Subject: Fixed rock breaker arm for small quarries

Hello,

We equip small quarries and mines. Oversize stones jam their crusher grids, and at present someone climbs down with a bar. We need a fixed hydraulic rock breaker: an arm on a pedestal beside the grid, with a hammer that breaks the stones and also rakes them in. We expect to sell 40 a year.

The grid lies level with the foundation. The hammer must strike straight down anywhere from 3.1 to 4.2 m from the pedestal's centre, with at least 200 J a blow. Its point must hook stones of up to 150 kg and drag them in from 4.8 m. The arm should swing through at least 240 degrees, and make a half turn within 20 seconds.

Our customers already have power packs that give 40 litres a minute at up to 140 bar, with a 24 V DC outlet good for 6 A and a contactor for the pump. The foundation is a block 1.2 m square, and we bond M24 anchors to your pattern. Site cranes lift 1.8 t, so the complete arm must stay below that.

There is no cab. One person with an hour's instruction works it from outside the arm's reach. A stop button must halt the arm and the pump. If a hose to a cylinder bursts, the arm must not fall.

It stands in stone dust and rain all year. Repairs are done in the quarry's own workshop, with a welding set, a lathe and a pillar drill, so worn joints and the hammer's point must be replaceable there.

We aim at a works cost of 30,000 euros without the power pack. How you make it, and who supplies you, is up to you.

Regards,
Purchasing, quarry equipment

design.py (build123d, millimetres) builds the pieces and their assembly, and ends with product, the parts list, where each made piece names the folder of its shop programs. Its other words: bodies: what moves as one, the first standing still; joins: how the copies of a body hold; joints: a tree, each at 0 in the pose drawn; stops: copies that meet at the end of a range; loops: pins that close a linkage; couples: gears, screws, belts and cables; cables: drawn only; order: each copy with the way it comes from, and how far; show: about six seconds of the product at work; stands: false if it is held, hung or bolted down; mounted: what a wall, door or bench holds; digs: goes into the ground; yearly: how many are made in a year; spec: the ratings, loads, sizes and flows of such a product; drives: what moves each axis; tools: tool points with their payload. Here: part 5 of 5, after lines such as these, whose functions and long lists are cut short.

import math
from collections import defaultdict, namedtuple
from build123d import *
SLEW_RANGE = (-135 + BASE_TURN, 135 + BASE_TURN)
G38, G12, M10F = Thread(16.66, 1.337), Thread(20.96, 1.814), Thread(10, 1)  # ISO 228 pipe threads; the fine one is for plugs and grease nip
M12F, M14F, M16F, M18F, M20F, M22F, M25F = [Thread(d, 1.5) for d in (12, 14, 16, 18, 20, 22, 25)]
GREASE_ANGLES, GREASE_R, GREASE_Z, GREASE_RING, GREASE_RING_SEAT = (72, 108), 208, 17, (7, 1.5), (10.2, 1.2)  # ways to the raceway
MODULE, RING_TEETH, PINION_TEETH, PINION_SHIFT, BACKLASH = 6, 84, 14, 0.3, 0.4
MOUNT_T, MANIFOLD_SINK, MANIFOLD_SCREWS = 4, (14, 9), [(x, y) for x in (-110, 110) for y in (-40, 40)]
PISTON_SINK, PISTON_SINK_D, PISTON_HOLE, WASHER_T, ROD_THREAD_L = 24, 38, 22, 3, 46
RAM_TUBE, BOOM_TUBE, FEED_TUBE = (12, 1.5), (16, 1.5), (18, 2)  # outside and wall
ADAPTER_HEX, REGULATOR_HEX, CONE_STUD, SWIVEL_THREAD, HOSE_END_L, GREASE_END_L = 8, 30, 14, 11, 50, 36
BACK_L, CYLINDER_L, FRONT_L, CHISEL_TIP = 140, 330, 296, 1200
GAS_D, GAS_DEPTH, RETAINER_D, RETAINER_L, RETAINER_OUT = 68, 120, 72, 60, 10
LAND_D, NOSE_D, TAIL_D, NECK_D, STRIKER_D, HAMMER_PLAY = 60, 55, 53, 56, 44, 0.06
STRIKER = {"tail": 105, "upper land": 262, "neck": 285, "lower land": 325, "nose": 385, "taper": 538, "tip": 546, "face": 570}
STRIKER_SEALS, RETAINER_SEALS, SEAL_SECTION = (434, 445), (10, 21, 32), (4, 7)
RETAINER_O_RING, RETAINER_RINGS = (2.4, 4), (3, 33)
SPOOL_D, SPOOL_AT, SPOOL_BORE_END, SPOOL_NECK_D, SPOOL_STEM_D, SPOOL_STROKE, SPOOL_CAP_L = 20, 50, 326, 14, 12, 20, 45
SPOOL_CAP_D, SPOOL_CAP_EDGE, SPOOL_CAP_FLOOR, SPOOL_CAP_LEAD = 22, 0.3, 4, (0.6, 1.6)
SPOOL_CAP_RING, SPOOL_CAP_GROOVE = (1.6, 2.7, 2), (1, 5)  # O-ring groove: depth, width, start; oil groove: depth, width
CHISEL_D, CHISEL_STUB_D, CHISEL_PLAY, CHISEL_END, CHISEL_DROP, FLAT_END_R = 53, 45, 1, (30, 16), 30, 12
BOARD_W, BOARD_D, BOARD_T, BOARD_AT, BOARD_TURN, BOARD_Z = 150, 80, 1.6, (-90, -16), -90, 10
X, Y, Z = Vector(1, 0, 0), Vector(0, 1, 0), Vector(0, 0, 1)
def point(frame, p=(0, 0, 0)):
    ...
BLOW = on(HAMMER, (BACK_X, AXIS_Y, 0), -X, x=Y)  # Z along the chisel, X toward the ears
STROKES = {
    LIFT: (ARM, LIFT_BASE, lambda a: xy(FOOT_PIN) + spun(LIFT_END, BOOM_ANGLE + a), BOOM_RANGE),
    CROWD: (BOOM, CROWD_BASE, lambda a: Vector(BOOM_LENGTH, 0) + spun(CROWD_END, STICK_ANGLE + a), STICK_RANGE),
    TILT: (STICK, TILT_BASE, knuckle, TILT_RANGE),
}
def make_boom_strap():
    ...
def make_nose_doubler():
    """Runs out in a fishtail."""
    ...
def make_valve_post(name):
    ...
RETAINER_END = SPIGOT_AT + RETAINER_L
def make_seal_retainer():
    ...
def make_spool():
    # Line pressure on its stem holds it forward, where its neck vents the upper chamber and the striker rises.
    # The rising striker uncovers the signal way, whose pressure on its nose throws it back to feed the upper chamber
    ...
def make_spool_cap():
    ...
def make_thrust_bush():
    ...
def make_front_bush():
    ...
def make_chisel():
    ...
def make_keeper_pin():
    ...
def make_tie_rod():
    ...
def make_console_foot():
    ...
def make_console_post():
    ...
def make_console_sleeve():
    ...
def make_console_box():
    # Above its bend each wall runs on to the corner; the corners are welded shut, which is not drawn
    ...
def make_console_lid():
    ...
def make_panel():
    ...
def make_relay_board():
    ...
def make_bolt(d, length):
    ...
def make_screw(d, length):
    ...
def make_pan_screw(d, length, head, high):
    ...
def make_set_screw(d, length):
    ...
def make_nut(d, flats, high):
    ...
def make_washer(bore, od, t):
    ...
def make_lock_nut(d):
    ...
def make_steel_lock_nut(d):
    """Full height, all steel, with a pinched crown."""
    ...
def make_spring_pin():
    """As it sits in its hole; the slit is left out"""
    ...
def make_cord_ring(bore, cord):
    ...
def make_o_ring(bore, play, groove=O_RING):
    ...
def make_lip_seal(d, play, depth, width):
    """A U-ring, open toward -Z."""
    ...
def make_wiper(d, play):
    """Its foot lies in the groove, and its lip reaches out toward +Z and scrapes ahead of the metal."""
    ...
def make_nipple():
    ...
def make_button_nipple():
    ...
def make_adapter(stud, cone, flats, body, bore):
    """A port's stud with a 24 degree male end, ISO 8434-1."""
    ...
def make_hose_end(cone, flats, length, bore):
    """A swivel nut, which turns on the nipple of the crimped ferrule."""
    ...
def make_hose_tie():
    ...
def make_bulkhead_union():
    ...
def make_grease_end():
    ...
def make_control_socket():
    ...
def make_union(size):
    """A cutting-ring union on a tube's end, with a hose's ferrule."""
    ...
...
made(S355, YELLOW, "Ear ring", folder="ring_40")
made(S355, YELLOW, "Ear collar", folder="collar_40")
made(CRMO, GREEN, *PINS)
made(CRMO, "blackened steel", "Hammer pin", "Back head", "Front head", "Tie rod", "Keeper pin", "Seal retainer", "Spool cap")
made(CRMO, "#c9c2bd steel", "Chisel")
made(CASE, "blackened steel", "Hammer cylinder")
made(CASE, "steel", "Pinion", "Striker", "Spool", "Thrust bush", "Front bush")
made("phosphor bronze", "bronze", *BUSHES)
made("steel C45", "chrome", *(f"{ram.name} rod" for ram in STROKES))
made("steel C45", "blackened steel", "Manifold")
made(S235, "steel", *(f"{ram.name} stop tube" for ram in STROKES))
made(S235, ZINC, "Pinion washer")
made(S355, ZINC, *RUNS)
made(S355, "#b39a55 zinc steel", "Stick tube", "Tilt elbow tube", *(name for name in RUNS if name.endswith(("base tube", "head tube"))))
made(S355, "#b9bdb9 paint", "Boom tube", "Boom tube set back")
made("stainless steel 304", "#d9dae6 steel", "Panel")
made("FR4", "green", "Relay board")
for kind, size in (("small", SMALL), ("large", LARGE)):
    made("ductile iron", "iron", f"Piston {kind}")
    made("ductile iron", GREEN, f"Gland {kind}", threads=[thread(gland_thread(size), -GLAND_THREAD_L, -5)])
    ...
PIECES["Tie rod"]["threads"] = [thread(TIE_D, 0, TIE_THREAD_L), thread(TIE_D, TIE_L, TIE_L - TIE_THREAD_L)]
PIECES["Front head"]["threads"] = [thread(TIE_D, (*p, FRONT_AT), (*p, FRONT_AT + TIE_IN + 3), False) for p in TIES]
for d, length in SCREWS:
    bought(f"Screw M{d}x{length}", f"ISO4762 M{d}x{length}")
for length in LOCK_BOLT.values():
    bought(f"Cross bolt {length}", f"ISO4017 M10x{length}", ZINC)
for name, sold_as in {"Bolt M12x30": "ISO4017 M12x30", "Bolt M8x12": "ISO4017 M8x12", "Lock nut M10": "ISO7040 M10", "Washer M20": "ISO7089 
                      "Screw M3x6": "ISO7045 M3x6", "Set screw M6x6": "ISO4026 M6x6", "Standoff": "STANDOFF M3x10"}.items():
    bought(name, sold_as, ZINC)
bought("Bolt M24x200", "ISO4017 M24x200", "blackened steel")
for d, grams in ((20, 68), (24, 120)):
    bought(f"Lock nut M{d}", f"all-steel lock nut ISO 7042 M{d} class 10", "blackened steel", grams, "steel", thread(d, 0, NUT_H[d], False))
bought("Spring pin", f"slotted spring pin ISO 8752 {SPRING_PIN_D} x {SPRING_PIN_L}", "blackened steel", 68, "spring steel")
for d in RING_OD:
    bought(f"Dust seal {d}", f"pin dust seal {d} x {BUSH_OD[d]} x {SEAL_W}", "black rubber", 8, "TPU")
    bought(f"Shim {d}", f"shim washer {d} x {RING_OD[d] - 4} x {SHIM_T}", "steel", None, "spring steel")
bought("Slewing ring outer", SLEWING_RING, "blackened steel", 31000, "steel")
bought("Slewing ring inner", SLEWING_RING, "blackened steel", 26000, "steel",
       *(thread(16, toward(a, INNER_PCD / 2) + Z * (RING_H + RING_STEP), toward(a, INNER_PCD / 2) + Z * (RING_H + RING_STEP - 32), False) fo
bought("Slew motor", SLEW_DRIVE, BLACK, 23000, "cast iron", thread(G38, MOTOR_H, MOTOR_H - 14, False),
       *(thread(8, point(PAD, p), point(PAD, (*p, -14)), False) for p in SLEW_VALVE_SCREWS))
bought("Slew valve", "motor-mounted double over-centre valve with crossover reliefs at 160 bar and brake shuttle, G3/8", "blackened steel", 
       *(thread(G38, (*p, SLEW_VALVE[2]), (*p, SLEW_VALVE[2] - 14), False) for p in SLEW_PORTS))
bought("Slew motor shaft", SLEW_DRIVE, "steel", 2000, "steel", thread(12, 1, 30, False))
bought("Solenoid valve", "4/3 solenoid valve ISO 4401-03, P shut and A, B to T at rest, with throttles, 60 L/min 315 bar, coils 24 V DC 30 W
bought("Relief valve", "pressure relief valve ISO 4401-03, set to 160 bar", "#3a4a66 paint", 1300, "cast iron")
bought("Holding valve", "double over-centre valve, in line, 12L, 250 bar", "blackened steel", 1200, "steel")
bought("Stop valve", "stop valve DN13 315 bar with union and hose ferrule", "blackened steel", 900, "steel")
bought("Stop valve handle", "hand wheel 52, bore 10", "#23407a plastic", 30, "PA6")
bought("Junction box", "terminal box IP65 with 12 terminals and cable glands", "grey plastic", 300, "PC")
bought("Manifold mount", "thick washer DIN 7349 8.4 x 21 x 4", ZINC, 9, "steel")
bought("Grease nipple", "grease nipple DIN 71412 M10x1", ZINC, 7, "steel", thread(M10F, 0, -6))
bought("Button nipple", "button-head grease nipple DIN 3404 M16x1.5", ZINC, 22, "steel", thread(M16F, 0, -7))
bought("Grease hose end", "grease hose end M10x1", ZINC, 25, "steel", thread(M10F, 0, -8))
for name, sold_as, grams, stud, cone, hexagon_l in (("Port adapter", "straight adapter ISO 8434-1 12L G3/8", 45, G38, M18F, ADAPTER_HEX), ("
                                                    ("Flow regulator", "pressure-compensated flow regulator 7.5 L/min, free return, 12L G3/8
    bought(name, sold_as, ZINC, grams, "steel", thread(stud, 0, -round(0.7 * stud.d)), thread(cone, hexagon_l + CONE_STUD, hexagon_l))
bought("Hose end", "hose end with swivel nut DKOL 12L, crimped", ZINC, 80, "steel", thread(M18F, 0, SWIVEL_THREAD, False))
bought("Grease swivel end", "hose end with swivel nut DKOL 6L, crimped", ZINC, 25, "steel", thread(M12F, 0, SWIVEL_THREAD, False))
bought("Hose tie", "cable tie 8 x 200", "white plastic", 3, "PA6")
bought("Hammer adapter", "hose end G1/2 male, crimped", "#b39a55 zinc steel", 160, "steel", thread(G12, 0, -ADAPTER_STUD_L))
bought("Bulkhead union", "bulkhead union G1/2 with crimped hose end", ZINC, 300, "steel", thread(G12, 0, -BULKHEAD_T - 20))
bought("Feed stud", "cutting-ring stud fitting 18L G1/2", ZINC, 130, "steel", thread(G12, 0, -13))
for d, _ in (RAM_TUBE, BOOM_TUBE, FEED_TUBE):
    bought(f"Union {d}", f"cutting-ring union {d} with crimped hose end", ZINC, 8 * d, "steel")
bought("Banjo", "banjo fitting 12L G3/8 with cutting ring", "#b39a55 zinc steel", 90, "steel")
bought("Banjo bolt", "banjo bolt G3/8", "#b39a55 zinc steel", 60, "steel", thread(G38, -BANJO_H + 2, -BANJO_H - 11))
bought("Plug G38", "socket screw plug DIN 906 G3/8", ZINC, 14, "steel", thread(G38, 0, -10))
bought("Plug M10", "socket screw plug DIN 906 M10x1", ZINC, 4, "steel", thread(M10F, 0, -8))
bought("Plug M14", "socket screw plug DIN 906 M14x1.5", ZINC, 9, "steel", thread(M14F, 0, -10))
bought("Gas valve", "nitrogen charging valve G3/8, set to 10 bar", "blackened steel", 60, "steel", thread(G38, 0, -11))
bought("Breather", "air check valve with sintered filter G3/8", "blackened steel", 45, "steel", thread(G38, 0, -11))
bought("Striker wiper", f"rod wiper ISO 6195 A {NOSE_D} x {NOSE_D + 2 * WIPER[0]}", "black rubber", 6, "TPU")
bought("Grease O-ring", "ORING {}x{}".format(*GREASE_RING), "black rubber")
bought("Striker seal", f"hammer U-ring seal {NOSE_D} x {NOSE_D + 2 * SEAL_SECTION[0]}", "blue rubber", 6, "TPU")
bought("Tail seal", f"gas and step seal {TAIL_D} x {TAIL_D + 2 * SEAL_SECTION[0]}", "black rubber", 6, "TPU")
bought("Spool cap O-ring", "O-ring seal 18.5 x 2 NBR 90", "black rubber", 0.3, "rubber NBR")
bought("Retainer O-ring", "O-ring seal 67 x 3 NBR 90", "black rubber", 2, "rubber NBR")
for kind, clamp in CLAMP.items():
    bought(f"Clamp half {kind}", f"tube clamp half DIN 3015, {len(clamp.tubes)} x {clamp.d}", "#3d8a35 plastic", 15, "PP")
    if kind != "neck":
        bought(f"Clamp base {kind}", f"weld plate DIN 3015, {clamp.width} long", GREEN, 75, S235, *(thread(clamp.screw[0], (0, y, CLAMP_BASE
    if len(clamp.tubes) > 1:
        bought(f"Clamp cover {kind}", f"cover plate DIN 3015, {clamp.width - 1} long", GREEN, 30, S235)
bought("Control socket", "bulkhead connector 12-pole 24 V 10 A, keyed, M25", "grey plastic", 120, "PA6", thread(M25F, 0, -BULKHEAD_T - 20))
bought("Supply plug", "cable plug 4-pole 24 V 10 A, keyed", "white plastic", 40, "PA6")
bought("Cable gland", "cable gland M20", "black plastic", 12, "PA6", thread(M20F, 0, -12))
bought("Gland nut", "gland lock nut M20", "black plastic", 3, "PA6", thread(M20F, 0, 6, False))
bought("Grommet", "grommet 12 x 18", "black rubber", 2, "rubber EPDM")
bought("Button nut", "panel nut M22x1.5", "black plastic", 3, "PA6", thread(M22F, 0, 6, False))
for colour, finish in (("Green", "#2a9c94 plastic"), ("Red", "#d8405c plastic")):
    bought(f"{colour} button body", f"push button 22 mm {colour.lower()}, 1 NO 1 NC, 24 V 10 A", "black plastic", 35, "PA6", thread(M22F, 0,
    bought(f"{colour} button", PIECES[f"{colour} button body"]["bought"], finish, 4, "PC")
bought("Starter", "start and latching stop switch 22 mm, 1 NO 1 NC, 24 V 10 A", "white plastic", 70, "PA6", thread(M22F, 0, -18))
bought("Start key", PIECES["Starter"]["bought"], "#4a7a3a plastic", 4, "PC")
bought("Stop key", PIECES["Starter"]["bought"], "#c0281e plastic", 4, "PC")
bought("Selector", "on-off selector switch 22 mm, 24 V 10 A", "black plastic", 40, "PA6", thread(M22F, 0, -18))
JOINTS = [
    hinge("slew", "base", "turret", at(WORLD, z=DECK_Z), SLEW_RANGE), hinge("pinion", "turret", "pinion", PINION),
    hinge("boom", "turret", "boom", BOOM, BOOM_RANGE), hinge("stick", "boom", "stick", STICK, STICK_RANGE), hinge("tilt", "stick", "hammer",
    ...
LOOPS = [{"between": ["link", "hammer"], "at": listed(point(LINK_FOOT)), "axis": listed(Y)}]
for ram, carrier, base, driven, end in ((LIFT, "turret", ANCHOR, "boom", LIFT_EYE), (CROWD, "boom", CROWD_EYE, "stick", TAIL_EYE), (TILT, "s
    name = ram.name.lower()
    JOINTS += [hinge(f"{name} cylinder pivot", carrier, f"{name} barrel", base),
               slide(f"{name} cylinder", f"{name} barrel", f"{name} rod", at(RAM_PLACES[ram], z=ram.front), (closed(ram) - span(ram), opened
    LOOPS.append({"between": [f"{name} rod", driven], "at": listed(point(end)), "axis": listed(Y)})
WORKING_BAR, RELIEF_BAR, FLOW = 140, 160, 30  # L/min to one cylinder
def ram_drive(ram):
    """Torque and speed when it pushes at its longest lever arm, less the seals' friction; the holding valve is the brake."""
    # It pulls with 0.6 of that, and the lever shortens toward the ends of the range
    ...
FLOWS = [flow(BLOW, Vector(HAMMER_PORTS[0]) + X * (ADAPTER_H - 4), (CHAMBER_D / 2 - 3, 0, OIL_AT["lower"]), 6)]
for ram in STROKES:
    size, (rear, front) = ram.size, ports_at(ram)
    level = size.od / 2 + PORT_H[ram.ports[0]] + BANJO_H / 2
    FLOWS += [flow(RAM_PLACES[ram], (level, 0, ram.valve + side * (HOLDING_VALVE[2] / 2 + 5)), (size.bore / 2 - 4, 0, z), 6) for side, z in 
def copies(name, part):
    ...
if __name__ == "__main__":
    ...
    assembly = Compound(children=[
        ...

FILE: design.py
        *copies("Seal retainer", make_seal_retainer()),  # Seal retainer
        *copies("Spool", make_spool()),  # Spool
        *copies("Spool cap", make_spool_cap()),  # Spool cap
        *copies("Thrust bush", make_thrust_bush()),  # Thrust bush
        *copies("Front bush", make_front_bush()),  # Front bush
        *copies("Chisel", make_chisel()),  # Chisel
        *copies("Keeper pin", make_keeper_pin()),  # Keeper pin
        *copies("Spring pin", make_spring_pin()),  # Spring pin
        *copies("Tie rod", make_tie_rod()),  # Tie rod
        *copies("Gas valve", make_gas_valve()),  # Gas valve
        *copies("Breather", make_breather()),  # Breather
        *copies("Hammer adapter", make_hammer_adapter()),  # Hammer adapter
        *copies("Striker seal", make_lip_seal(NOSE_D, HAMMER_PLAY, *SEAL_SECTION)),  # Striker seal
        *copies("Striker wiper", make_wiper(NOSE_D, HAMMER_PLAY)),  # Striker wiper
        *copies("Tail seal", make_lip_seal(TAIL_D, HAMMER_PLAY, *SEAL_SECTION)),  # Tail seal
        *copies("Retainer O-ring", make_o_ring(RETAINER_D, HAMMER_PLAY, RETAINER_O_RING)),  # Retainer O-ring
        *copies("Console foot", make_console_foot()),  # Console foot
        *copies("Console post", make_console_post()),  # Console post
        *copies("Console sleeve", make_console_sleeve()),  # Console sleeve
        *copies("Console box", make_console_box()),  # Console box
        *copies("Console lid", make_console_lid()),  # Console lid
        *copies("Panel", make_panel()),  # Panel
        *copies("Relay board", make_relay_board()),  # Relay board
        *copies("Selector", make_selector()),  # Selector
        *copies("Cable gland", make_cable_gland()),  # Cable gland
        *copies("Grommet", make_grommet()),  # Grommet
        *copies("Supply plug", make_supply_plug()),  # Supply plug
        *copies("Control socket", make_control_socket()),  # Control socket
        *copies("Green button body", make_button_body()),  # Green button body
        *copies("Green button", make_button_cap()),  # Green button
        *copies("Red button body", make_button_body()),  # Red button body
        *copies("Red button", make_button_cap()),  # Red button
        *copies("Starter", make_starter_body()),  # Starter
        *copies("Start key", make_starter_key()),  # Start key
        *copies("Stop key", make_starter_key()),  # Stop key
        *copies("Holding valve", make_holding_valve()),  # Holding valve
        *copies("Stop valve", make_stop_valve()),  # Stop valve
        *copies("Banjo", make_banjo()),  # Banjo
        *copies("Banjo bolt", make_banjo_bolt()),  # Banjo bolt
        *copies("Feed stud", make_feed_stud()),  # Feed stud
        *copies("Bulkhead union", make_bulkhead_union()),  # Bulkhead union
        *copies("Stop valve handle", make_valve_handle()),  # Stop valve handle
        *copies("Port adapter", make_adapter(G38, M18F, 22, ADAPTER_HEX, 9)),  # Port adapter
        *copies("Flow regulator", make_adapter(G38, M18F, 22, REGULATOR_HEX, 9)),  # Flow regulator
        *copies("Hose end", make_hose_end(M18F, 22, HOSE_END_L, 9)),  # Hose end
        *copies("Hose tie", make_hose_tie()),  # Hose tie
        *copies("Grease hose end", make_grease_end()),  # Grease hose end
        *copies("Grease adapter", make_adapter(M10F, M12F, 14, ADAPTER_HEX, 4)),  # Grease adapter
        *copies("Grease swivel end", make_hose_end(M12F, 14, GREASE_END_L, 4)),  # Grease swivel end
        *copies("Grease O-ring", make_cord_ring(*GREASE_RING)),  # Grease O-ring
        *copies("Grease nipple", make_nipple()),  # Grease nipple
        *copies("Union 12", make_union(RAM_TUBE)),  # Union 12
        *copies("Union 16", make_union(BOOM_TUBE)),  # Union 16
        *copies("Union 18", make_union(FEED_TUBE)),  # Union 18
        *copies("Plug G38", make_plug(G38, 10)),  # Plug G38
        *copies("Plug M10", make_plug(M10F, 8)),  # Plug M10
        *copies("Clamp base twin", make_clamp_base("twin")),  # Clamp base twin
        *copies("Clamp half twin", make_clamp_half("twin")),  # Clamp half twin
        *copies("Clamp cover twin", make_clamp_cover("twin")),  # Clamp cover twin
        *copies("Clamp base single", make_clamp_base("single")),  # Clamp base single
        *copies("Clamp half single", make_clamp_half("single")),  # Clamp half single
        *copies("Clamp half neck", make_clamp_half("neck")),  # Clamp half neck
        *copies("Clamp base hose", make_clamp_base("hose")),  # Clamp base hose
        *copies("Clamp half hose", make_clamp_half("hose")),  # Clamp half hose
        *copies("Clamp cover hose", make_clamp_cover("hose")),  # Clamp cover hose
        *copies("Screw M16x60", make_screw(16, 60)),  # Screw M16x60
        *copies("Screw M16x50", make_screw(16, 50)),  # Screw M16x50
        *copies("Screw M12x40", make_screw(12, 40)),  # Screw M12x40
        *copies("Screw M12x25", make_screw(12, 25)),  # Screw M12x25
        *copies("Screw M20x70", make_screw(20, 70)),  # Screw M20x70
        *copies("Screw M8x90", make_screw(8, 90)),  # Screw M8x90
        *copies("Screw M8x50", make_screw(8, 50)),  # Screw M8x50
        *copies("Screw M8x45", make_screw(8, 45)),  # Screw M8x45
        *copies("Screw M8x40", make_screw(8, 40)),  # Screw M8x40
        *copies("Screw M6x35", make_screw(6, 35)),  # Screw M6x35
        *copies("Screw M5x50", make_screw(5, 50)),  # Screw M5x50
        *copies("Screw M5x10", make_screw(5, 10)),  # Screw M5x10
        *copies("Cross bolt 75", make_bolt(10, 75)),  # Cross bolt 75
        *copies("Cross bolt 90", make_bolt(10, 90)),  # Cross bolt 90
        *copies("Cross bolt 100", make_bolt(10, 100)),  # Cross bolt 100
        *copies("Bolt M12x30", make_bolt(12, 30)),  # Bolt M12x30
        *copies("Bolt M8x12", make_bolt(8, 12)),  # Bolt M8x12
        *copies("Bolt M24x200", make_bolt(24, 200)),  # Bolt M24x200
        *copies("Screw M6x10", make_pan_screw(6, 10, 12, 4.6)),  # Screw M6x10
        *copies("Screw M4x6", make_pan_screw(4, 6, 8, 3.1)),  # Screw M4x6
        *copies("Screw M3x6", make_pan_screw(3, 6, 5.6, 2.4)),  # Screw M3x6
        *copies("Set screw M6x6", make_set_screw(6, 6)),  # Set screw M6x6
        *copies("Lock nut M10", make_lock_nut(10)),  # Lock nut M10
        *copies("Lock nut M20", make_steel_lock_nut(20)),  # Lock nut M20
        *copies("Lock nut M24", make_steel_lock_nut(24)),  # Lock nut M24
        *copies("Gland nut", make_nut(20, 26, 6)),  # Gland nut
        *copies("Button nut", make_nut(22, 28, 6)),  # Button nut
        *copies("Washer M20", make_washer(21, 37, WASHER_T)),  # Washer M20
        *copies("Manifold mount", make_washer(8.4, 21, MOUNT_T)),  # Manifold mount
        *copies("Standoff", make_washer(3, 4.2, BOARD_Z)),  # Standoff
        *copies("Button nipple", make_button_nipple()),  # Button nipple
        *copies("Plug M14", make_plug(M14F, 10)),  # Plug M14
        *copies("Boom strap", make_boom_strap()),  # Boom strap
        *copies("Nose doubler", make_nose_doubler()),  # Nose doubler
        *copies("Spool cap O-ring", make_o_ring(SPOOL_CAP_D, HAMMER_PLAY, SPOOL_CAP_RING)),  # Spool cap O-ring
        *copies("Valve post tall", make_valve_post("tall")),  # Valve post tall
        *copies("Valve post middle", make_valve_post("middle")),  # Valve post middle
    ])

product = {
    "name": "Fixed electro-hydraulic rock breaker arm",
    "yearly": 40,
    "pieces": PIECES,
    "bodies": BODIES,
    # Screws, set screws and cylinder glands go in with thread locker; every nut on the arm is self-locking.
    "joins": JOINS,  # welds are MAG; each crimp is a cutting ring under a nut, which can be undone
    "joints": JOINTS,
    "loops": LOOPS,
    "couples": [{"follows": "pinion", "drive": "slew", "ratio": RING_TEETH / PINION_TEETH, "between": [pinion, outer_ring]}],

    "stops": [
        *({"joint": "slew", "at": a, "between": [dog, slew_stop]} for a in SLEW_RANGE),
        {"joint": "blow", "at": 0, "between": [striker, chisel]}, {"joint": "blow", "at": RETAINER_END - STRIKER["upper land"], "between": [striker, retainer]},
        {"joint": "spool", "at": 0, "between": [spool, "Hammer cylinder-1"]}, {"joint": "spool", "at": -SPOOL_STROKE, "between": [spool, spool_cap]},
        {"joint": "chisel", "at": 0, "between": [chisel, thrust]}, {"joint": "chisel", "at": CHISEL_DROP, "between": [chisel, keeper]},
    ],
    "drives": [
        # 3.78 L a turn of the turret: the regulators' 7.5 L/min slew it at 12 degrees a second
        {"joint": "slew", "by": [slew_motor, slew_shaft], "rated": 5700, "peak": 6600, "speed": 12, "brake": True},
        *map(ram_drive, STROKES),
        # 40 L/min at 120 bar, with 9 bar in the return, lift the 8.5 kg striker by 67 against the nitrogen; gas and oil throw it back: about 240 J, 800 blows a minute
        {"joint": "blow", "by": ["Hammer cylinder-1", striker], "rated": 3600, "peak": 6700, "speed": 7500},
    ],
    "tools": [{"on": chisel, "at": listed(point(BLOW, Z * CHISEL_TIP)), "payload_kg": 150}],
    # Oil: 40 L/min at up to 140 bar from the pressure-compensated pump of the power pack, which stands apart,
    # through the bulkhead and the two thick hoses to the manifold, whose relief valve opens at 160.
    # Its five valves feed the boom, stick and tilt cylinders (each behind its holding valve), the hammer (through the stop valve; its
    # return goes straight to the bulkhead) and the slew motor (through its flow regulators and slew valve), whose brake is lifted
    # by the working pressure and whose case drains to the bulkhead.
    # Electrics: one rail, 24 V DC 6 A, from the power pack's switchboard by the white supply lead to the relay board's fuse.
    # Selector, start key and latching stop key work the main relay, whose contact feeds the ten buttons and, by the supply lead's
    # other two cores, the coil of the pump's contactor: the stop key cuts every coil and stops the pump.
    # Each green and red pair works one valve's two coils (1.25 A each, with a diode on the board), and each button's break contact locks out its mate.
    # While either hammer button is held, a relay on the board cuts the feed of the slew pair, so that at most four coils draw at once.
    # The coils are reached by the second white lead (12 x 1.0), the bulkhead's socket, the control cable in the hose loop and the junction box.
    "cables": CABLES,
    "order": ORDER,
    "show": [
        {"move": {"boom": 26, "stick": 12}, "seconds": 1.2},
        {"move": {"slew": -30, "boom": 30, "stick": 55, "tilt": 5}, "seconds": 1.4},
        {"move": {"boom": 9, "stick": 42, "tilt": 38}, "seconds": 1.2},
        *({"move": move, "seconds": 0.12} for _ in range(4) for move in ({"blow": -65, "spool": -SPOOL_STROKE}, {"blow": 0, "spool": 0})),
        {"move": {"slew": 0, "boom": 20, "stick": 10, "tilt": 0}, "seconds": 1.2},
        {"move": {"boom": 0, "stick": 0}, "seconds": 0.8},
    ],
    "stands": False,
    "mounted": [base_plate, console_foot],  # the console is bolted to a footing of its own beyond the arm's reach, and is only drawn near the pedestal
    "digs": [chisel],
    "spec": {"grams": 1550000, "volts": 24, "watts": 100, "flows": FLOWS, "loads": [{"in": parts["barrel"], "bar": RELIEF_BAR} for parts in RAM_PARTS.values()]},
}
